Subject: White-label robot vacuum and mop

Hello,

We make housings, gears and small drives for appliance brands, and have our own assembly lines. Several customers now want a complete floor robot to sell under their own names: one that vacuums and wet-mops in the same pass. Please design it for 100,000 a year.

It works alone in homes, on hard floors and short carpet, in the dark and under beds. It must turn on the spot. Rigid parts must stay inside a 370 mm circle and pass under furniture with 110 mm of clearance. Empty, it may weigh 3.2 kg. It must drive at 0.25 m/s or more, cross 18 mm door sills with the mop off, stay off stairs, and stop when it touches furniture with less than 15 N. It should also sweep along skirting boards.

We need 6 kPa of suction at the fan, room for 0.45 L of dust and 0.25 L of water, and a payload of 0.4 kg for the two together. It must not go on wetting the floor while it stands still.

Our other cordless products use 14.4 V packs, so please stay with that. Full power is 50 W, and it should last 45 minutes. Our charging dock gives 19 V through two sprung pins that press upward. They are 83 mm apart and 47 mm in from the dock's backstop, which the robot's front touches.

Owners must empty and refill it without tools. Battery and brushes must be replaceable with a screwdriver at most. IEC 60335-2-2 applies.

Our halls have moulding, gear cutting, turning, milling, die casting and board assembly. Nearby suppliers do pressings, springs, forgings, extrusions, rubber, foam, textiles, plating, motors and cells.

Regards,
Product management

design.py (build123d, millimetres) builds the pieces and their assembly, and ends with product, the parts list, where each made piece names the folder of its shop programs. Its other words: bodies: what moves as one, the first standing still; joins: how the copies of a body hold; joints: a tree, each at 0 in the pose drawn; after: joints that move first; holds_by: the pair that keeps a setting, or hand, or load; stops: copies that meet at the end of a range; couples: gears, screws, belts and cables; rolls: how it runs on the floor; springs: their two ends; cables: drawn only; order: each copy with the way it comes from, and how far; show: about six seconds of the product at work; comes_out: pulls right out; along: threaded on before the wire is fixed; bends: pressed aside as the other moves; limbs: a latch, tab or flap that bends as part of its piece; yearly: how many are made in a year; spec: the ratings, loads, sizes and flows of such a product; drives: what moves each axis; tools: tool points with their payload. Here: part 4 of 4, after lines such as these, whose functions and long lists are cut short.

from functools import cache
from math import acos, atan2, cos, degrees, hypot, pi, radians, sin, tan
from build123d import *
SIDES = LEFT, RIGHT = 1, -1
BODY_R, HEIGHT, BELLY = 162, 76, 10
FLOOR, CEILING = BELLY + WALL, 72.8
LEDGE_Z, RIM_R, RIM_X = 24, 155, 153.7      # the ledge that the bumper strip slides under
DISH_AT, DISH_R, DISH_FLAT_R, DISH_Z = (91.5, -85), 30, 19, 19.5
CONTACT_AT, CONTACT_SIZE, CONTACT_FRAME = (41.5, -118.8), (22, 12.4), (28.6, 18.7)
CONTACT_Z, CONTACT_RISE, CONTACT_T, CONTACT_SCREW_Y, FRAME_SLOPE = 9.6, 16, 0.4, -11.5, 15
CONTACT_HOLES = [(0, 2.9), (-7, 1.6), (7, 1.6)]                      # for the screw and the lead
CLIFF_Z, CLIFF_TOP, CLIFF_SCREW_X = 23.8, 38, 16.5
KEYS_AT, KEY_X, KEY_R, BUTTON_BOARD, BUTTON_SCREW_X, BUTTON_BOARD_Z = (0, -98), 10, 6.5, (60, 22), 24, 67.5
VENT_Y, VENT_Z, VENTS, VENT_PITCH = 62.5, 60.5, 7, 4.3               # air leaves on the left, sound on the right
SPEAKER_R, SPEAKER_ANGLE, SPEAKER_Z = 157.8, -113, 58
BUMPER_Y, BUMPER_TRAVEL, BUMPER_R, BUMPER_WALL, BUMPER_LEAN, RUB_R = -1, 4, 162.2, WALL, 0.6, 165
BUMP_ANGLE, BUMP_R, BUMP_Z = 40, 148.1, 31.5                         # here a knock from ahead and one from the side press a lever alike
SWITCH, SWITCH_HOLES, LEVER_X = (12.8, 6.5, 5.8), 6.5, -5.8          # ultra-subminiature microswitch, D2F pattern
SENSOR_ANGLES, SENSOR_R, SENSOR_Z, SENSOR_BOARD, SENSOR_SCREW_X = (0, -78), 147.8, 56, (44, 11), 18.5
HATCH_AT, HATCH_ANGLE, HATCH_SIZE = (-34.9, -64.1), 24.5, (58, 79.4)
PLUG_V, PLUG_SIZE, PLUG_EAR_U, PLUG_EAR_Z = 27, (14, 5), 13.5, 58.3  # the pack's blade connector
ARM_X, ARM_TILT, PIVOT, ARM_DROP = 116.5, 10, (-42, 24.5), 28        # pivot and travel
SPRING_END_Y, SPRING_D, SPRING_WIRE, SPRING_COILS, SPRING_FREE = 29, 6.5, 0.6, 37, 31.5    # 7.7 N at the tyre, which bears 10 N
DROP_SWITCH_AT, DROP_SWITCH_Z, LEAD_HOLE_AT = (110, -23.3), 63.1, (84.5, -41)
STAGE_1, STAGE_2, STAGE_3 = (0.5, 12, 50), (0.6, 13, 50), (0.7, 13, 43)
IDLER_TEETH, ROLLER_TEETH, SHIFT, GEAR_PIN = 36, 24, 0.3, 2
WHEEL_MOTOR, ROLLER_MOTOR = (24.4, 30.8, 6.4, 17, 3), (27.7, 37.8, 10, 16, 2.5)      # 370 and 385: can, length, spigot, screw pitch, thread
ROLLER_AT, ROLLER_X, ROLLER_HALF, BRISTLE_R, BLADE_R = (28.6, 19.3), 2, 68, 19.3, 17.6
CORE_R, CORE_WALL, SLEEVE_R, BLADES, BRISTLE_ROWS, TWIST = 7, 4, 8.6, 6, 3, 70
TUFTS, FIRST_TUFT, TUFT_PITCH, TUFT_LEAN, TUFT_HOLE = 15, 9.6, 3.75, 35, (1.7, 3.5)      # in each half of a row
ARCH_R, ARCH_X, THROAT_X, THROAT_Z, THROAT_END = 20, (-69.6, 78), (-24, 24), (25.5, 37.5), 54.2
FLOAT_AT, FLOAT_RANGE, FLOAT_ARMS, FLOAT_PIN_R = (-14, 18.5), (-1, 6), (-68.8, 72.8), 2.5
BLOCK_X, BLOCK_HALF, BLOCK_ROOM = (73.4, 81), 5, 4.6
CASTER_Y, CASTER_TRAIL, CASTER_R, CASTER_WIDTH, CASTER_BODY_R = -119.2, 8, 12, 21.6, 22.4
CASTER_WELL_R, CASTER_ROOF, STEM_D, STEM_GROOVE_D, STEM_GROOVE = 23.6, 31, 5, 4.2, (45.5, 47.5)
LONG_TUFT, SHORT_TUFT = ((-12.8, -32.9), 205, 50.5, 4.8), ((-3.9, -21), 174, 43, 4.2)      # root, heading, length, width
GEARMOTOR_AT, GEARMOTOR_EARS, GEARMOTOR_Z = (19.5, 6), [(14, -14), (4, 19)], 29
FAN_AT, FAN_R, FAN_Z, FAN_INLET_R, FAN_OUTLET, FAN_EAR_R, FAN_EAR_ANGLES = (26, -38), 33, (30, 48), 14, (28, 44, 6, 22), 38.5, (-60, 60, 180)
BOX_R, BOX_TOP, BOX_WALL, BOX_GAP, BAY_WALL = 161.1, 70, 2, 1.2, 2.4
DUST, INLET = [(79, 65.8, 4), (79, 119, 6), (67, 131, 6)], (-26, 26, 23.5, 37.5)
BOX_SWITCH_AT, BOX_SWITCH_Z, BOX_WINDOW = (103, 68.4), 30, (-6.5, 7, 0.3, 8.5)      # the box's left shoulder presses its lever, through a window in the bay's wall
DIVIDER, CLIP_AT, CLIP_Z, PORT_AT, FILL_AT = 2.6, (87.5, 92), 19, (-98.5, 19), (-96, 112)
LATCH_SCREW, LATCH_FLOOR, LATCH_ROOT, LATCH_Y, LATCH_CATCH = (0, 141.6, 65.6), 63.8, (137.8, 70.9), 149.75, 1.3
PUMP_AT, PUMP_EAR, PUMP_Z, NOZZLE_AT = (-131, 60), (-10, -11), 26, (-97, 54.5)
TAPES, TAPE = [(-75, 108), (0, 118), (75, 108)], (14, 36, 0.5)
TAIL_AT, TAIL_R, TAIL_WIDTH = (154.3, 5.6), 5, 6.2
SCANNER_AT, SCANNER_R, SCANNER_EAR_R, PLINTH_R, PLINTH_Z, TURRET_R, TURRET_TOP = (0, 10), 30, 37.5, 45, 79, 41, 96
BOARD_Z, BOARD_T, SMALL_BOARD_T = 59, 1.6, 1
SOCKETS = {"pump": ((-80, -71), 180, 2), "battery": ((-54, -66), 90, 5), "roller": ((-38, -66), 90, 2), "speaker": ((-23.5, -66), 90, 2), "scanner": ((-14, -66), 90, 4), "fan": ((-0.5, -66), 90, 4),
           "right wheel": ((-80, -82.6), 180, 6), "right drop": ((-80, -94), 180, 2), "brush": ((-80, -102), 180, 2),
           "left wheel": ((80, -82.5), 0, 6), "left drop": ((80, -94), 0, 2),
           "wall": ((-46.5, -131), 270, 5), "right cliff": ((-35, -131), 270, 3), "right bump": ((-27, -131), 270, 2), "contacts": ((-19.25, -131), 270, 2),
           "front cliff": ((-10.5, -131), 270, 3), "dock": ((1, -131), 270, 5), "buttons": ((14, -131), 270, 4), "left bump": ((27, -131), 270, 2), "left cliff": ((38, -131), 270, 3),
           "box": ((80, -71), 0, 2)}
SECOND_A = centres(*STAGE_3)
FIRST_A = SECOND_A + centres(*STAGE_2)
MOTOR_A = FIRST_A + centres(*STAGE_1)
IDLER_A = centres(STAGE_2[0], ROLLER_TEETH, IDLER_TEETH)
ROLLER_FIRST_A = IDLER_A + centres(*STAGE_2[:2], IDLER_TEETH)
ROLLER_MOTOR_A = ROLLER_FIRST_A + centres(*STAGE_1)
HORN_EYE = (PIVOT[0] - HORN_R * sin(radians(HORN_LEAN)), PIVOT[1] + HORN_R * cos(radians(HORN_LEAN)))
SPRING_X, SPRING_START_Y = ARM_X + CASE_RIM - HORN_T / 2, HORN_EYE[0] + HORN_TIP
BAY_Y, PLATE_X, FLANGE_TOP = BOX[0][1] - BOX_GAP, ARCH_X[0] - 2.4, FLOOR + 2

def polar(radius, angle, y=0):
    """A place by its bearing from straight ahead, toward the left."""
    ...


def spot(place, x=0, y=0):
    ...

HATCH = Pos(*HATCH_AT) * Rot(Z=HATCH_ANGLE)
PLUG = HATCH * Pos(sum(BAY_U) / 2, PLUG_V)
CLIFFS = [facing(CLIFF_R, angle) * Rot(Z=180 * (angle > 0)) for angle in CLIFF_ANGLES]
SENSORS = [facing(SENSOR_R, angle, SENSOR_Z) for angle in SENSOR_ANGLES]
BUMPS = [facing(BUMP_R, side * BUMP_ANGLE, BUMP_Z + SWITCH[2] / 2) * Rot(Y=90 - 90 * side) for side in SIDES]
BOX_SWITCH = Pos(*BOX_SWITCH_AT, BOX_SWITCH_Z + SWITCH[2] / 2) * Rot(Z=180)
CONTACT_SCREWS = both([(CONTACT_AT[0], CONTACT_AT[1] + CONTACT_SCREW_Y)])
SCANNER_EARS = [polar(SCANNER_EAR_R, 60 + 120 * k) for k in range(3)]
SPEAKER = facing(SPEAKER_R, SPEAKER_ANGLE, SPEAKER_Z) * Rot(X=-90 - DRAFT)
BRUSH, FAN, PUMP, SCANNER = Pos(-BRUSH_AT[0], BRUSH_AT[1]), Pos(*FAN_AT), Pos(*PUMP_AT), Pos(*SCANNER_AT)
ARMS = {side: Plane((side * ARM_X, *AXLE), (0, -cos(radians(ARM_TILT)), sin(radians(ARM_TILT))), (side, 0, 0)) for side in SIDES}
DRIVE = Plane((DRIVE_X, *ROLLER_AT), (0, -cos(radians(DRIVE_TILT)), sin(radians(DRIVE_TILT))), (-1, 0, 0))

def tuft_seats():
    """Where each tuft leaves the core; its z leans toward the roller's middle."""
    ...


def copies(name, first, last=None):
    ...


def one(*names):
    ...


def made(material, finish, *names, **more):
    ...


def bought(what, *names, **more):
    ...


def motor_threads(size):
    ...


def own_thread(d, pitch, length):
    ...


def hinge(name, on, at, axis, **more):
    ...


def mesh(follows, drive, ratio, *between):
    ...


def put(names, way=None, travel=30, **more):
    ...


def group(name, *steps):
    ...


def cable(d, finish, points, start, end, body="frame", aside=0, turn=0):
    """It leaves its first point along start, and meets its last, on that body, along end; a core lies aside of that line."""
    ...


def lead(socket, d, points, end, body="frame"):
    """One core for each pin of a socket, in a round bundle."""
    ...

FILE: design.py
def contact_lead(side, *points):
    x, y = SOCKETS["contacts"][0]
    tag = (side * (CONTACT_AT[0] + CONTACT_HOLES[1][0]), CONTACT_SCREWS[0][1], CONTACT_Z + CONTACT_RISE)
    return cable(1.3, f"{CORES[side > 0]} plastic", [(x + side, y, BOARD_Z + BOARD_T + 2), *points, tag], FRONT, BELOW)


def handed(side, *points):
    return [(side * x, y, z) for x, y, z in points]


X, ABOVE, BELOW, FRONT, REAR = (1, 0, 0), (0, 0, 1), (0, 0, -1), (0, -1, 0), (0, 1, 0)
HANDS = [(LEFT, "left", "Left", 1), (RIGHT, "right", "Right", 2)]
CORES = ["red", "black", "white", "yellow", "blue", "green"]
ROLLER_TUFTS = copies("Roller tuft", 2 * TUFTS * BRISTLE_ROWS)
GREY, BLACK, SMOKE = "#4a4a4c plastic", "#161616 plastic", "#77736f clear"


def wheel_bodies(side, hand, name, n):
    pair = (2 * n - 1, 2 * n)
    return {f"{hand} arm": [*one(f"{name} arm", f"{name} arm lid"), f"Wheel motor-{n}", *copies("Gear pin", *pair), *copies("Bearing outer", *pair), *copies("Wheel motor screw", *pair), *copies("Lid screw", 4 * n - 3, 4 * n)],
            f"{hand} wheel": [f"Wheel-{n}", f"Tyre-{n}", f"Wheel gear-{n}", f"Wheel screw-{n}", *copies("Bearing inner", *pair)],
            f"{hand} second gear": [f"Second gear-{n}"], f"{hand} first gear": [f"First gear-{n}"], f"{hand} rotor": [f"Wheel rotor-{n}", f"Pinion-{n}"]}


def wheel_joints(side, hand, name, n):
    shafts = (("wheel", 0), ("second gear", SECOND_A), ("first gear", FIRST_A), ("rotor", MOTOR_A))
    return [hinge(f"{hand} arm", "frame", (side * ARM_X, *PIVOT), (-1, 0, 0), range=[0, ARM_DROP], holds_by="load", lifted=True),
            *(hinge(f"{hand} {part}", f"{hand} arm", ARMS[side].from_local_coords((a, 0, 0)), X) for part, a in shafts)]


def wheel_steps(side, hand, name, n):
    out, inward, pair = (side, 0, 0), (-side, 0, 0), (2 * n - 1, 2 * n)
    return [group(f"{hand} tyred wheel", put(f"Wheel-{n}"), put(f"Tyre-{n}", out)),
            group(f"{hand} module", put(f"{name} arm-1"), put([f"Bearing outer-{pair[0]}", f"Bearing inner-{pair[0]}"], inward), put([f"Bearing outer-{pair[1]}", f"Bearing inner-{pair[1]}"], out),
                  put([f"Wheel motor-{n}", f"Wheel rotor-{n}"], inward), put(copies("Wheel motor screw", *pair), out), put(f"Pinion-{n}", out), put(copies("Gear pin", *pair), out),
                  put(f"Wheel gear-{n}", out, 35), put(f"First gear-{n}", out), put(f"Second gear-{n}", out), put(f"{name} arm lid-1", out), put(copies("Lid screw", 4 * n - 3, 4 * n), out),
                  put(f"@{hand} tyred wheel", inward, 50), put(f"Wheel screw-{n}", inward, 40), put(f"{name} cover-1", BELOW, 40), put(f"Arm pin-{n}", out, 40))]


product = {
    "name": "Robot vacuum and mop",
    "yearly": 100000,
    "pieces": {
        **made("ABS", GREY, "Chassis", "Left cover", "Right cover", "Battery hatch", "Bumper strip", "Guard"),
        **made("ABS", "#2b2b2d plastic", "Top shell", "Turret", "Bumper", "Blanking cap", "Left wheel housing", "Right wheel housing", "Left arm", "Right arm", "Left arm lid", "Right arm lid", "Wheel",
               "Roller housing", "Roller gear case", "Roller gear lid", "Roller core", "Drive plug", "Idle plug", "Duct floor", "Duct cover"),
        **made("ABS", BLACK, "Mop plate"), **made("ABS", "#3e3e40 plastic", "Cliff holder"),
        **made("PC", BLACK, "Trim", "Sensor pane"), **made("PC", "#58585a plastic", "Cliff window"), **made("PC", SMOKE, "Box", "Box top", "Dust lid"),
        **made("acetal (POM)", "white plastic", "Pinion", "Second gear", "Idler"), **made("PA6", "#e6dfc8 plastic", "First gear", "Wheel gear", "Roller gear"),
        **made("acetal (POM)", BLACK, "Caster", "Tail roller", "Bush block", "Pivot block", "Box latch"), **made("PA6", BLACK, "Caster roller"),
        **made("acetal (POM)", "#a2a2a2 plastic", "Brush hub"), **made("TPU", "#8e8e8e plastic", "Brush root"),
        **made("TPE", "#202020 rubber", "Tyre"), **made("TPE", "#3a3a3a rubber", "Roller blades"), **made("rubber EPDM", "black rubber", "Rub strip", "Guard lip", "Inlet flap"),
        **made("silicone", "clear", "Keypad"), **made("silicone", "grey rubber", "Boot", "Lid seal", "Fill plug"), **made("foam", "black foam", "Battery pad", "Fan gasket", "Duct gasket", "Inlet gasket", "Filter gasket"),
        **made("fabric", "#b4b8bb fabric", "Mop pad"), **made("fabric", "black fabric", "Edge hook tape", "Edge loop tape", folder="edge_tape"),
        **made("phosphor bronze", "nickel", "Contact"), **made("stainless spring steel 301", "stainless steel", "Leaf spring", flexible=True),
        **made("spring steel", "spring steel", "Wheel spring"), **made("cold-heading steel C10C", "zinc steel", "Caster stem"),
        **made("FR4", "green plastic", "Main board", "Cliff board", "Sensor board", "Button board"),
        **bought("TAPPING 2.2x6.5", "Connector screw", "Button screw", "Sensor screw", "Lid screw", "Latch screw", finish="nickel"), **bought("TAPPING 2.2x8", "Cliff screw"),
        **bought("TAPPING 2.2x9.5", "Strip screw", finish="nickel"), **bought("TAPPING 2x11", "Switch screw"), **bought("TAPPING 2.6x6.5", "Contact screw", "Leaf screw"),
        **bought("TAPPING 2.6x8", "Board screw", "Cover screw", "Housing screw", "Pivot screw", "Gearmotor screw", "Duct screw", "Pump screw", finish="nickel"),
        **bought("TAPPING 2.6x11", "Wheel screw", "Scanner screw"), **bought("TAPPING 2.6x19", "Drive screw"),
        **bought("TAPPING 2.9x9.5", "Hatch screw", "Case screw", "Foot screw", finish="nickel"),
        **bought("tri-wing tapping screw 2.9 x 9.5, head 7", "Black screw", material="steel", finish="blackened steel", grams=0.8, threads=own_thread(2.9, 1.1, 9.5)),
        **bought("washer-head tapping screw 2.6 x 6.5, head 9", "Fan screw", material="steel", finish="zinc steel", grams=0.8, threads=own_thread(2.6, 0.9, 6.5)),
        **bought("ISO7045 M3x5", "Wheel motor screw"), **bought("ISO7045 M2.5x5", "Roller motor screw"),      # both with a locking patch
        **bought("BEARING 688", "Bearing outer", "Bearing inner"),
        **bought("ISO2338 4x30", "Arm pin"), **bought("ISO2338 2x14", "Gear pin"), **bought("ISO2338 3x12", "Roller pin"), **bought("ISO2338 3x30", "Caster pin"), **bought("ISO2338 2x12", "Tail pin"),
        **bought("sintered bronze bush 3 x 6 x 5", "Roller bush", material="sintered bronze", finish="bronze", grams=0.7),
        **bought("DC motor 370, 12 V 1.5 W, 4350 rpm, with Hall encoder", "Wheel motor", finish="zinc steel", grams=55, threads=motor_threads(WHEEL_MOTOR)),
        **bought("DC motor 370, 12 V 1.5 W, 4350 rpm, with Hall encoder", "Wheel rotor", finish="steel", grams=2),
        **bought("DC motor 385, 14.4 V 8 W, 9600 rpm", "Roller motor", finish="zinc steel", grams=74, threads=motor_threads(ROLLER_MOTOR)),
        **bought("DC motor 385, 14.4 V 8 W, 9600 rpm", "Roller rotor", finish="steel", grams=1.1),
        **bought("DC gear motor 12 V 1 W, 40:1, 180 rpm", "Brush gearmotor", finish=BLACK, grams=44),
        **bought("DC gear motor 12 V 1 W, 40:1, 180 rpm", "Brush shaft", material="acetal (POM)", finish="#7a1220 plastic", grams=2),
        **bought("brushless suction fan motor 14.4 V 35 W, 6 kPa, with driver", "Fan", finish="#d8d8d4 plastic", grams=125),
        **bought("brushless suction fan motor 14.4 V 35 W, 6 kPa, with driver", "Impeller", finish=BLACK, grams=25),
        **bought("laser distance scanner 5 V 1.5 W, with motor and encoder", "Scanner", finish=BLACK, grams=115),
        **bought("laser distance scanner 5 V 1.5 W, with motor and encoder", "Scanner head", finish=BLACK, grams=55),
        **bought("lithium-ion battery pack 4S 18650, 14.4 V 3200 mAh, with protection board and thermistor", "Battery", finish="#1a6fd0 plastic", grams=205),
        **bought("battery blade connector, 5 pins, 5 A a pin", "Battery connector", finish=BLACK, grams=2),
        **bought("self-closing slit valve for an 8 mm hole", "Tank valve", material="silicone", finish="grey rubber", grams=0.3),
        **bought("diaphragm water pump 5 V 0.8 W, 100 mL/min", "Pump", finish="white plastic", grams=18), **bought("speaker 28 mm, 8 ohm 1 W", "Speaker", finish="zinc steel", grams=7),
        **bought("lever microswitch 30 V 0.1 A", "Bump switch", "Drop switch", "Box switch", finish=BLACK, grams=0.6),
        **bought("lever microswitch 30 V 0.1 A", "Bump lever", "Drop lever", "Box lever", material="stainless spring steel 301", finish="stainless steel", grams=0.1, flexible=True),
        **bought("rubber anti-vibration grommet 5.4 x 9.6 x 7", "Fan mount", material="rubber", finish="black rubber", grams=0.35),
        **bought("bulkhead hose barb 2 mm", "Spigot", material="ABS", finish="white plastic", grams=0.3), **bought("check valve with nozzle, 2 mm hose", "Check valve", material="ABS", finish="white plastic", grams=0.4),
        **bought("HEPA filter with mesh, 148 x 23 x 15", "Filter", finish="#6e6e6c plastic", grams=17),
        **bought("nylon bristle tuft with wire anchor", "Roller tuft", material="PA6", finish="#6a6a6a plastic", grams=0.04, flexible=True),
        **bought("nylon bristle tuft", "Long tuft", "Short tuft", material="PA6", finish="#3c4040 plastic", grams=0.3, flexible=True),
        **bought("hook-and-loop tape 14 x 36", "Hook tape", "Loop tape", material="fabric", finish="black fabric", grams=0.2),
        **bought("polyester edge binding", "Pad binding", material="fabric", finish="#c4c8cb fabric", grams=3)},
    "bodies": {
        "frame": ["Chassis-1"],
        "bumper": [*one("Bumper", "Bumper strip", "Rub strip"), *copies("Sensor pane", 2), *copies("Strip screw", 6)],
        **wheel_bodies(*HANDS[0]), **wheel_bodies(*HANDS[1]),
        "roller float": [*one("Roller housing", "Roller gear case", "Roller gear lid", "Roller motor", "Guard", "Guard lip", "Bush block", "Roller bush"), "Lid screw-9",
                         *copies("Drive screw", 2), *copies("Roller motor screw", 2), *copies("Gear pin", 5, 6), *copies("Bearing outer", 5, 6)],
        "roller": [*one("Roller core", "Roller blades", "Drive plug", "Idle plug", "Roller pin", "Roller gear"), *ROLLER_TUFTS, *copies("Bearing inner", 5, 6)],
        "idler": ["Idler-1"], "roller first gear": ["First gear-3"], "roller rotor": ["Roller rotor-1", "Pinion-3"],
        "caster": one("Caster", "Caster pin"), "caster roller": ["Caster roller-1"], "tail roller": ["Tail roller-1"],
        "box": [*one("Box", "Box top", "Box latch", "Latch screw", "Dust lid", "Lid seal", "Filter", "Inlet flap", "Fill plug", "Tank valve", "Mop plate", "Mop pad", "Pad binding", "Tail pin"),
                *one("Filter gasket", "Edge hook tape", "Edge loop tape"), *copies("Hook tape", len(TAPES)), *copies("Loop tape", len(TAPES))],
        "side brush": one("Brush shaft", "Brush hub", "Brush root", "Long tuft", "Short tuft"), "fan": ["Impeller-1"], "scanner": ["Scanner head-1"]},
    "joins": [
        *([*one(a, b), how] for a, b, how in (
            ("Trim", "Top shell", "glue"), ("Speaker", "Top shell", "glue"), ("Battery pad", "Battery hatch", "glue"), ("Blanking cap", "Chassis", "snap"), ("Rub strip", "Bumper", "glue"),
            ("Caster stem", "Chassis", "snap"), ("Caster pin", "Caster", "snap"), ("Tail pin", "Mop plate", "snap"), ("Brush hub", "Brush shaft", "snap"),
            ("Brush root", "Brush hub", "overmould"), ("Brush root", "Long tuft", "overmould"), ("Brush root", "Short tuft", "overmould"),
            ("Roller blades", "Roller core", "overmould"), ("Drive plug", "Roller core", "glue"), ("Idle plug", "Roller core", "glue"), ("Roller pin", "Idle plug", "press"),
            ("Roller bush", "Bush block", "press"), ("Guard", "Roller housing", "snap"), ("Guard lip", "Guard", "glue"), ("Boot", "Chassis", "press"),
            ("Duct cover", "Duct floor", "weld"), ("Fan gasket", "Duct floor", "glue"), ("Box top", "Box", "weld"), ("Inlet gasket", "Chassis", "glue"),
            ("Lid seal", "Dust lid", "press"), ("Lid seal", "Box", "press"), ("Inlet flap", "Box", "glue"), ("Fill plug", "Box top", "press"), ("Tank valve", "Box", "press"),
            ("Spigot", "Chassis", "glue"), ("Check valve", "Chassis", "glue"), ("Mop plate", "Box", "snap"), ("Pad binding", "Mop pad", "sew"), ("Filter gasket", "Filter", "glue"))),
        ["Duct gasket-1", "Duct cover-1", "glue"], ["Duct gasket-2", "Chassis-1", "glue"], ["Pinion-3", "Roller rotor-1", "press"],
        *([name, "Bumper-1", "glue"] for name in copies("Sensor pane", 2)), *([name, "Roller core-1", "press"] for name in ROLLER_TUFTS),
        *([name, f"Cliff holder-{k // 2 + 1}", "glue"] for k, name in enumerate(copies("Cliff window", 6))),
        # The pad hangs on the plate by these hook and loop tapes
        *([name, other, how] for tape, other, how in (("Hook tape", "Mop plate-1", "glue"), ("Loop tape", "Mop pad-1", "sew")) for name in [*copies(tape, len(TAPES)), f"Edge {tape.lower()}-1"]),
        *(join for _, _, name, n in HANDS for join in ([f"Arm pin-{n}", f"{name} cover-1", "press"], [f"Pinion-{n}", f"Wheel rotor-{n}", "press"], [f"Tyre-{n}", f"Wheel-{n}", "overmould"])),
        *([f"{piece}-{k}", case, "press"] for piece in ("Gear pin", "Bearing outer") for k, case in enumerate(one("Left arm", "Left arm", "Right arm", "Right arm", "Roller gear case"), 1)),
        ["Gear pin-6", "Roller gear case-1", "press"], ["Bearing outer-6", "Roller gear lid-1", "press"],
        *([f"Bearing inner-{k}", shaft, "press"] for k, shaft in enumerate(["Wheel gear-1"] * 2 + ["Wheel gear-2"] * 2 + ["Roller gear-1"] * 2, 1))],
    "joints": [
        *wheel_joints(*HANDS[0]), *wheel_joints(*HANDS[1]),
        hinge("roller float", "frame", (ROLLER_X, *FLOAT_AT), X, range=list(FLOAT_RANGE), holds_by="load", lifted=True),      # the floor carries it
        *(hinge(name, "roller float", DRIVE.from_local_coords((a, 0, 0)), X) for name, a in (("roller", 0), ("idler", IDLER_A), ("roller first gear", ROLLER_FIRST_A), ("roller rotor", ROLLER_MOTOR_A))),
        hinge("caster", "frame", (0, CASTER_Y, CASTER_ROOF), ABOVE), hinge("caster roller", "caster", (0, CASTER_Y + CASTER_TRAIL, CASTER_R), X),
        {"name": "box", "type": "slide", "on": "frame", "moves": "box", "at": [0, BAY_Y, BOX_TOP], "axis": REAR, "range": [0, 100], "comes_out": True,
         "after": {"box latch": 8.2}, "holds_by": one("Box latch", "Top shell")},
        hinge("tail roller", "box", (0, *TAIL_AT), X),
        hinge("side brush", "frame", (*spot(BRUSH), DISH_Z), ABOVE), hinge("fan", "frame", (*FAN_AT, FAN_Z[0]), ABOVE), hinge("scanner", "frame", (*SCANNER_AT, PLINTH_Z), ABOVE),
        # A knock from one side moves the bumper aslant instead, along the flanks of its pegs' slots, and trips that side's switch alone
        {"name": "bumper", "type": "slide", "on": "frame", "moves": "bumper", "at": [0, -BODY_R, LEDGE_Z], "axis": REAR, "range": [0, BUMPER_TRAVEL]}],
    "stops": [
        *({"joint": f"{hand} arm", "at": end, "between": one(f"{name} arm", f"{name} wheel housing")} for _, hand, name, _ in HANDS for end in (0, ARM_DROP)),
        *({"joint": "bumper", "at": end, "between": one(*pair)} for end, pair in ((0, ("Bumper strip", "Chassis")), (BUMPER_TRAVEL, ("Bumper", "Top shell")))),
        *({"joint": "roller float", "at": end, "between": one("Roller housing", other)} for end, other in zip(FLOAT_RANGE, ("Chassis", "Duct floor")))],

    "couples": [
        *(couple for _, hand, _, n in HANDS for couple in (
            mesh(f"{hand} second gear", f"{hand} wheel", STAGE_3[2] / STAGE_3[1], f"Second gear-{n}", f"Wheel gear-{n}"),
            mesh(f"{hand} first gear", f"{hand} second gear", STAGE_2[2] / STAGE_2[1], f"First gear-{n}", f"Second gear-{n}"),
            mesh(f"{hand} rotor", f"{hand} first gear", STAGE_1[2] / STAGE_1[1], f"Pinion-{n}", f"First gear-{n}"))),
        mesh("idler", "roller", ROLLER_TEETH / IDLER_TEETH, "Idler-1", "Roller gear-1"), mesh("roller first gear", "idler", IDLER_TEETH / STAGE_2[1], "First gear-3", "Idler-1"),
        mesh("roller rotor", "roller first gear", STAGE_1[2] / STAGE_1[1], "Pinion-3", "First gear-3")],
    "drives": [
        *({"joint": f"{hand} wheel", "by": [f"Wheel motor-{n}", f"Wheel rotor-{n}"], "rated": 0.13, "peak": 0.45, "speed": 490, "brake": False} for _, hand, _, n in HANDS),
        {"joint": "roller", "by": one("Roller motor", "Roller rotor"), "rated": 0.045, "peak": 0.08, "speed": 7500, "brake": False},
        {"joint": "side brush", "by": one("Brush gearmotor", "Brush shaft"), "rated": 0.03, "peak": 0.06, "speed": 1080, "brake": False},
        {"joint": "fan", "by": one("Fan", "Impeller"), "rated": 0.012, "peak": 0.02, "speed": 120000, "brake": False},
        {"joint": "scanner", "by": one("Scanner", "Scanner head"), "rated": 0.002, "peak": 0.005, "speed": 1980, "brake": False}],
    "tools": [{"on": "Box-1", "at": [0, 105, 35], "payload_kg": 0.4}],      # water and dust
    "rolls": {"along": FRONT, "wheels": [["left wheel", "Tyre-1"], ["right wheel", "Tyre-2"], ["caster roller", "Caster roller-1"]]},
    "springs": [{"copy": f"Wheel spring-{n}", "from": [f"{hand} arm", [side * SPRING_X, SPRING_START_Y, HORN_EYE[1]]], "to": ["frame", [side * SPRING_X, SPRING_END_Y, HORN_EYE[1]]]} for side, hand, _, n in HANDS],
    "bends": [*([name, "Bumper-1"] for name in copies("Leaf spring", 2) + copies("Bump lever", 2)), *([f"Drop lever-{n}", f"{name} arm-1"] for *_, name, n in HANDS), one("Boot", "Roller housing"), one("Box lever", "Box")],
    "limbs": [{"name": "inlet flap", "of": "Inlet flap-1", "box": [[-30, -7, -1], [30, 12, 1]], "at": [0, DUST[0][1] + 0.8, INLET[3] + 1], "axis": X, "range": [0, 60]},
              {"name": "box latch", "of": "Box latch-1", "box": [[-13, LATCH_ROOT[0] + 0.1, 69.5], [13, 162, 76]], "at": [0, *LATCH_ROOT], "axis": [-1, 0, 0], "range": [0, 8.4]},
              # The keys go straight down on their webs
              *({"name": f"{name} key", "of": "Keypad-1", "box": [[side * KEY_X - KEY_R - 1, -KEY_R - 0.5, 2], [side * KEY_X + KEY_R + 1, KEY_R + 0.5, 10]],
                 "at": [side * (KEY_X + KEY_R + 1), KEYS_AT[1], CEILING - 0.5], "axis": [0, -side, 0], "range": [0, 5]} for side, name in zip(SIDES, ("power", "home")))],
    # Rails: battery 14.4 V, 6.3 A fuse -> main switch -> VM (motors). VM or the dock -> 5 V 2 A (scanner, pump, speaker) -> 3.3 V 0.8 A (logic, encoders, switches, infrared emitters).
    # The power key closes the main switch and the controller holds it; open, the pack feeds only the sleeping charger, 40 uA.
    # Dock 19 V 1 A -> contacts -> BQ24650 charger, 0.8 A up to 16.76 V, which runs without the controller and revives a flat pack -> battery.
    # Every lead ends in a keyed JST plug on the main board: XH (3 A a pin) for battery, fan and contacts, ZE (2 A) for the pump, ZH (1 A) for the speaker,
    # GH (1 A) for switches and keys, PH (2 A) for the rest. Plugs of one series and pin count have one pin-out.
    # Wheel motors 1 A peak: a DRV8870 bridge each; their Hall encoders and drop switches go to the controller.
    # Roller motor 1.5 A, side brush 0.3 A and pump 0.2 A: a low-side switch each; a shunt under roller and brush tells the controller of a jam, and lets it hold the two to 4.5 W at the fan's full power.
    # Fan 2.4 A: its own driver, with PWM and tacho lines. Scanner: serial line to the mapping module. Cliff, wall and dock sensors, bump and box switches and keys: the controller's inputs.
    # There is no emergency stop: a dropped wheel, a cliff, a bump, a missing box, a knock on the turret (felt by the gyro's accelerometer) or the power key makes the controller stop the drives.
    "cables": [
        *lead("battery", 1.4, [(*spot(PLUG, 0, -PLUG_SIZE[1] / 2), 62.6)], (*polar(-1, HATCH_ANGLE), 0)),
        *lead("roller", 1.3, [(-32.5, -49, 62), (-30.6, -34, 59), (-32, -22, 55), (-36, -10.1, 49.8)], (-0.5, 1, 0), "roller float"),
        *lead("fan", 1.2, [(-4, -56.5, 53), (-9, -56, 39), (-5, -57, 28), (6.3, -51.7, 27.6)], (0.82, 0.57, 0)),
        *lead("pump", 1, [(-91, -71, 68.7), (-104, -70.5, 68.5), (-124, -68, 66), (-132.5, -54, 64.5), (-132.5, -10, 64), (-132.5, 30, 65), (-132, 50, 66), (*PUMP_AT, 59)], BELOW),
        *lead("box", 0.9, [(91, -71, 68.7), (104, -70.5, 68.5), (124, -68, 66), (132.5, -54, 64.5), (132.5, -10, 64), (132.5, 26, 64), (133, 39, 54), (130, 50, 40), (121, 65, 34),
                           (*spot(BOX_SWITCH, -SWITCH[0] / 2), BOX_SWITCH_Z + 3.5)], (-1, 0, 0)),
        *lead("brush", 1, [(-90, -101, 59), (-86, -91, GEARMOTOR_Z + 20)], BELOW),
        # The top shell's five leads lie in loops on top of everything else: they are plugged in with the shell held 120 mm above its seat
        *lead("scanner", 1, [(-9, -60, 65), (5, -60, 67.5), (58, -60, 67), (70, -52, 67), (58, -44, 67), (10, -50, 67.5), (-10, -52, 64), (-16, -44.2, 61.5)], REAR),
        *lead("speaker", 1, [(-27, -58, 65.5), (-40, -54, 68), (-62, -54, 68), (-88, -55, 70), (-122, -61, 69.5), (-132.5, -52, 69.5), (-133, -10, 69.5), (-137, 25, 68), (-140, 42, 61),
                             tuple((SPEAKER * Pos(11, 0, 2.8)).position)], (-0.9, 0.4, 0)),
        *lead("wall", 0.9, [(-54, -138, 63), (-72, -128, 65), (-83, -112, 68), (-82, -92, 68), (-89, -83, 68), (-95, -92, 68), (-98, -103, 67), (-109, -98, 66), (-131, -69, 67), (-136.5, -47, 66),
                            (*spot(SENSORS[1], 9, 3.5), SENSOR_Z + SMALL_BOARD_T)], BELOW),
        *lead("dock", 0.9, [(-3, -138, 65), (-14, -138, 68), (-35, -130, 68), (-52, -121, 68), (-50, -110, 68), (-36, -113, 68), (-15, -124, 69), (3, -134, 69), (8.5, -142, 66),
                            (*spot(SENSORS[0], 9, 3.5), SENSOR_Z + SMALL_BOARD_T)], BELOW),
        *lead("buttons", 0.9, [(18, -138, 65), (32, -138, 67.5), (47, -131, 67.5), (55, -115, 67.5), (70, -108, 67.5), (77, -97, 67.5), (67, -93, 67.5), (60, -104, 67.5), (47, -111, 67.5), (36, -121, 68.5),
                               (27, -118, 70), (25, -109, 70.5)], REAR),
        *lead("front cliff", 0.9, [(-10, -138, 56), (-6, -146, 48), (*spot(CLIFFS[0]), CLIFF_TOP + SMALL_BOARD_T)], BELOW),
        contact_lead(RIGHT, (-21, -138, 55), (-31, -135, 39)), contact_lead(LEFT, (-16, -138.5, 56), (0, -136, 44), (27, -134, 38)),
        *(core for side, hand, _, n in HANDS for core in (
            # The wheel's lead lies in a loop beside the housing, which pays out as the arm drops
            *lead(f"{hand} wheel", 1, handed(side, (91, -78, 64), (91, -69, 66), (73, -63, 64.5), (71, -56, 64.5), (82, -46, 65.5), (84.2, -43, 56.1)), BELOW, f"{hand} arm"),
            *lead(f"{hand} drop", 0.9, handed(side, (95, -87, 63), (98, -62, 64), (96, -32, 65.5), (DROP_SWITCH_AT[0] - SWITCH[0] / 2, DROP_SWITCH_AT[1], 66)), (side, 0, 0)),
            *lead(f"{hand} bump", 0.9, handed(side, (29, -138, 56), (43, -140, 42), (62, -135.5, 33.5), (80, -125.5, 33), (*spot(BUMPS[0], -SWITCH[0] / 2), BUMP_Z + 2)), (side * 0.77, 0.64, 0)),
            *lead(f"{hand} cliff", 0.9, [*handed(side, (42, -139, 57), (72, -130, 50), (110, -100, 50), (133, -72, 46.5), (146, -38, 47)), (*spot(CLIFFS[n]), CLIFF_TOP + SMALL_BOARD_T)], BELOW))),
        # silicone hoses, 2 x 4: tank to pump, pump to nozzle
        cable(4, "clear", [(PORT_AT[0], 66.2, PORT_AT[1]), (-117, 57, 24)], FRONT, (-1, 0, 0)),
        cable(4, "clear", [(-117, 63, 36), (*NOZZLE_AT, FLOOR + 12)], X, BELOW)],
    # The tyres, the roller's blades and the brush root are moulded onto their inserts, not pushed on; the guard is hooked in at the front and swung shut
    "order": [
        *wheel_steps(*HANDS[0]), *wheel_steps(*HANDS[1]),
        group("drive lid", put("Roller gear lid-1"), put(["Bearing outer-6", "Bearing inner-6"], X)),
        group("roller module", put("Roller gear case-1"), put(["Bearing outer-5", "Bearing inner-5"], (-1, 0, 0)), put(one("Roller motor", "Roller rotor"), X), put(copies("Roller motor screw", 2), (-1, 0, 0)),
              put("Pinion-3", (-1, 0, 0)), put(copies("Gear pin", 5, 6), (-1, 0, 0)), put("Roller gear-1", (-1, 0, 0)), put("First gear-3", (-1, 0, 0)), put("Idler-1", (-1, 0, 0)),
              put("@drive lid", (-1, 0, 0)), put("Lid screw-9", (-1, 0, 0)), put("Roller housing-1", X, 50), put(copies("Drive screw", 2), (-1, 0, 0)),
              put("Pivot block-1", X, 12), put("Pivot block-2", (-1, 0, 0), 12)),
        group("block", put("Bush block-1"), put("Roller bush-1", (-1, 0, 0))),
        group("roller", put("Roller core-1"), put("Roller blades-1", X, 150),
              *(put(name, (round(v, 4) for v in Plane(seat).z_dir), 20) for name, seat in zip(ROLLER_TUFTS, tuft_seats())),
              put("Drive plug-1", (-1, 0, 0)), put("Idle plug-1", X), put("Roller pin-1", X), put("@block", X)),
        group("guard", put("Guard-1"), put("Guard lip-1", BELOW)),
        group("duct", put("Duct floor-1"), put("Duct cover-1", ABOVE), put("Fan gasket-1", BELOW), put("Duct gasket-1", REAR)),
        group("top", put("Top shell-1"), put("Speaker-1", path=[[*polar(-3, SPEAKER_ANGLE), 0], [0, 0, -60]]), put("Trim-1", ABOVE), put("Turret-1", ABOVE), put(one("Scanner", "Scanner head"), BELOW, 80), put(copies("Scanner screw", len(SCANNER_EARS)), BELOW, 70), put("Keypad-1", BELOW, 60),
              put("Button board-1", BELOW, 60), put(copies("Button screw", 2), BELOW, 60), put(copies("Sensor board", 2), BELOW, 50), put(copies("Sensor screw", 4), BELOW, 50)),
        group("bumper", put("Bumper-1"), put("Sensor pane-1", REAR), put("Sensor pane-2", (*polar(-1, SENSOR_ANGLES[1]), 0)), put("Rub strip-1", ABOVE, 70)),
        group("caster wheel", put("Caster roller-1"), put("Caster pin-1", X, 40)),
        group("caster", put("Caster-1"), put("Caster stem-1", BELOW, 45), put("@caster wheel", BELOW)),
        group("side brush", put("Brush hub-1"), put("Brush root-1", BELOW), *(put(name, (cos(radians(size[1])), sin(radians(size[1])), -0.1)) for name, size in zip(one("Long tuft", "Short tuft"), (LONG_TUFT, SHORT_TUFT)))),
        group("hatch", put("Battery hatch-1"), put("Battery pad-1", ABOVE)),
        group("dust lid", put("Dust lid-1"), put("Lid seal-1", BELOW)),
        group("filter", put("Filter-1"), put("Filter gasket-1", FRONT)),
        group("box", put("Box-1"), put("Tank valve-1", FRONT), put("Inlet flap-1", path=[[0, 20, 0], [0, 0, 60]]), put("Box top-1", ABOVE), put("Box latch-1", ABOVE), put("Latch screw-1", ABOVE),
              put("Fill plug-1", ABOVE), put("@filter", ABOVE, 35), put("@dust lid", ABOVE)),
        group("tail", put("Tail roller-1"), put("Tail pin-1", X)),
        group("pad", put("Mop pad-1"), put("Pad binding-1", ABOVE), put([*copies("Loop tape", len(TAPES)), "Edge loop tape-1"], ABOVE)),
        group("mop", put("Mop plate-1"), put("@tail", BELOW), put([*copies("Hook tape", len(TAPES)), "Edge hook tape-1"], BELOW), put("@pad", BELOW)),
        *(group(f"cliff {n}", put(f"Cliff holder-{n}"), put(copies("Cliff window", 2 * n - 1, 2 * n), BELOW)) for n in (1, 2, 3)),
        group("fan", put(one("Fan", "Impeller")), put(copies("Fan mount", 3), BELOW)),
        put("Chassis-1"),
        *(put([f"Bump switch-{n}", f"Bump lever-{n}"], path=[[0, 0, 1.5], [0, 0, 60]]) for n in (1, 2)), put(one("Box switch", "Box lever"), path=[[0, 0, 3], [0, -10, 0], [0, 0, 60]]),
        put([*copies("Contact", 2), "@cliff 1", "@cliff 2", "@cliff 3", *copies("Leaf spring", 2), "Battery connector-1"], ABOVE, 70), put(copies("Cliff board", 3), ABOVE, 60),
        put([*copies("Contact screw", 2), *copies("Cliff screw", 3), *copies("Leaf screw", 2), *copies("Connector screw", 2), *copies("Switch screw", 2), "Switch screw-5"], ABOVE, 60), put("Spigot-1", path=[[0, -11, 0], [0, 0, 70]]), put("Check valve-1", ABOVE, 70),
        put(one("Left wheel housing", "Right wheel housing"), ABOVE, 80), put(copies("Housing screw", 4), ABOVE, 70), put([*copies("Black screw", 2), "Foot screw-1"], BELOW),
        put("@roller module", path=[[0, 0, 3], [2.5, 0, 0], [0, 0, 80]]), put(copies("Pivot screw", 2), ABOVE, 60), put("Boot-1", REAR, 120), put(["Duct gasket-2", "Inlet gasket-1"], REAR, 120),
        put(["@left module", "@right module"], BELOW, 80), put(copies("Cover screw", 8), BELOW), put(copies("Wheel spring", 2), ABOVE),
        *(put([f"Drop switch-{n}", f"Drop lever-{n}"], ABOVE) for n in (1, 2)), put(copies("Switch screw", 3, 4), ABOVE),
        put(one("Brush gearmotor", "Brush shaft"), ABOVE, 80), put(copies("Gearmotor screw", 2), ABOVE, 60), put("Pump-1", ABOVE, 70), put("Pump screw-1", ABOVE, 60),
        put("@fan", ABOVE, 70), put(copies("Fan screw", 3), ABOVE, 60), put("@duct", ABOVE, 60), put(copies("Duct screw", 3), ABOVE, 60),
        put("Main board-1", ABOVE), put(copies("Board screw", 4), ABOVE),
        put("@top", ABOVE, 120), put(copies("Case screw", 6), BELOW, 70),      # its leads are plugged in before it comes down
        put("@bumper", FRONT, 200), put("Bumper strip-1", BELOW), put(copies("Strip screw", 6), BELOW),
        put("Battery-1", BELOW, 60), put("@hatch", path=[[0.9, 0.4, -0.5], [0, 0, -30]], turn={"at": [*spot(HATCH, -HATCH_SIZE[0] / 2), BELLY], "axis": [-sin(radians(HATCH_ANGLE)), cos(radians(HATCH_ANGLE)), 0], "angle": 30}),
        put(copies("Hatch screw", 2), BELOW), put("@caster", BELOW, 60), put("Blanking cap-1", BELOW), put("@side brush", BELOW),
        put("@roller", path=[[BLOCK_ROOM - 0.3, 0, 0], [0, 0, -60]]), put("@guard", BELOW), put("@box", REAR, 120), put("@mop", BELOW)],
    "show": [      # the side brush sweeps inward, the roller rearward into the throat
        {"move": {"scanner": 720, "fan": 1440, "side brush": 360, "roller": 720}, "seconds": 1.5, "steady": True},
        {"move": {"roll": 300, "scanner": 1800, "fan": 3600, "side brush": 1080, "roller": 1800}, "seconds": 2.5, "steady": True},
        {"move": {"bumper": BUMPER_TRAVEL, "roller float": FLOAT_RANGE[1]}, "seconds": 0.5},
        {"move": {"bumper": 0, "roller float": 0, "caster": 180, "roll": 200, "scanner": 2520, "side brush": 1440}, "seconds": 1.5}],
    "spec": {"size": [330, 328, TURRET_TOP], "grams": 2800, "volts": 14.4, "watts": 50,
             "flows": [{"of": "air", "bar": 0.06, "in": [0, THROAT_END - 2, sum(THROAT_Z) / 2], "out": [140, VENT_Y, VENT_Z], "open": {"inlet flap": 60}, "bore": 10}]}}
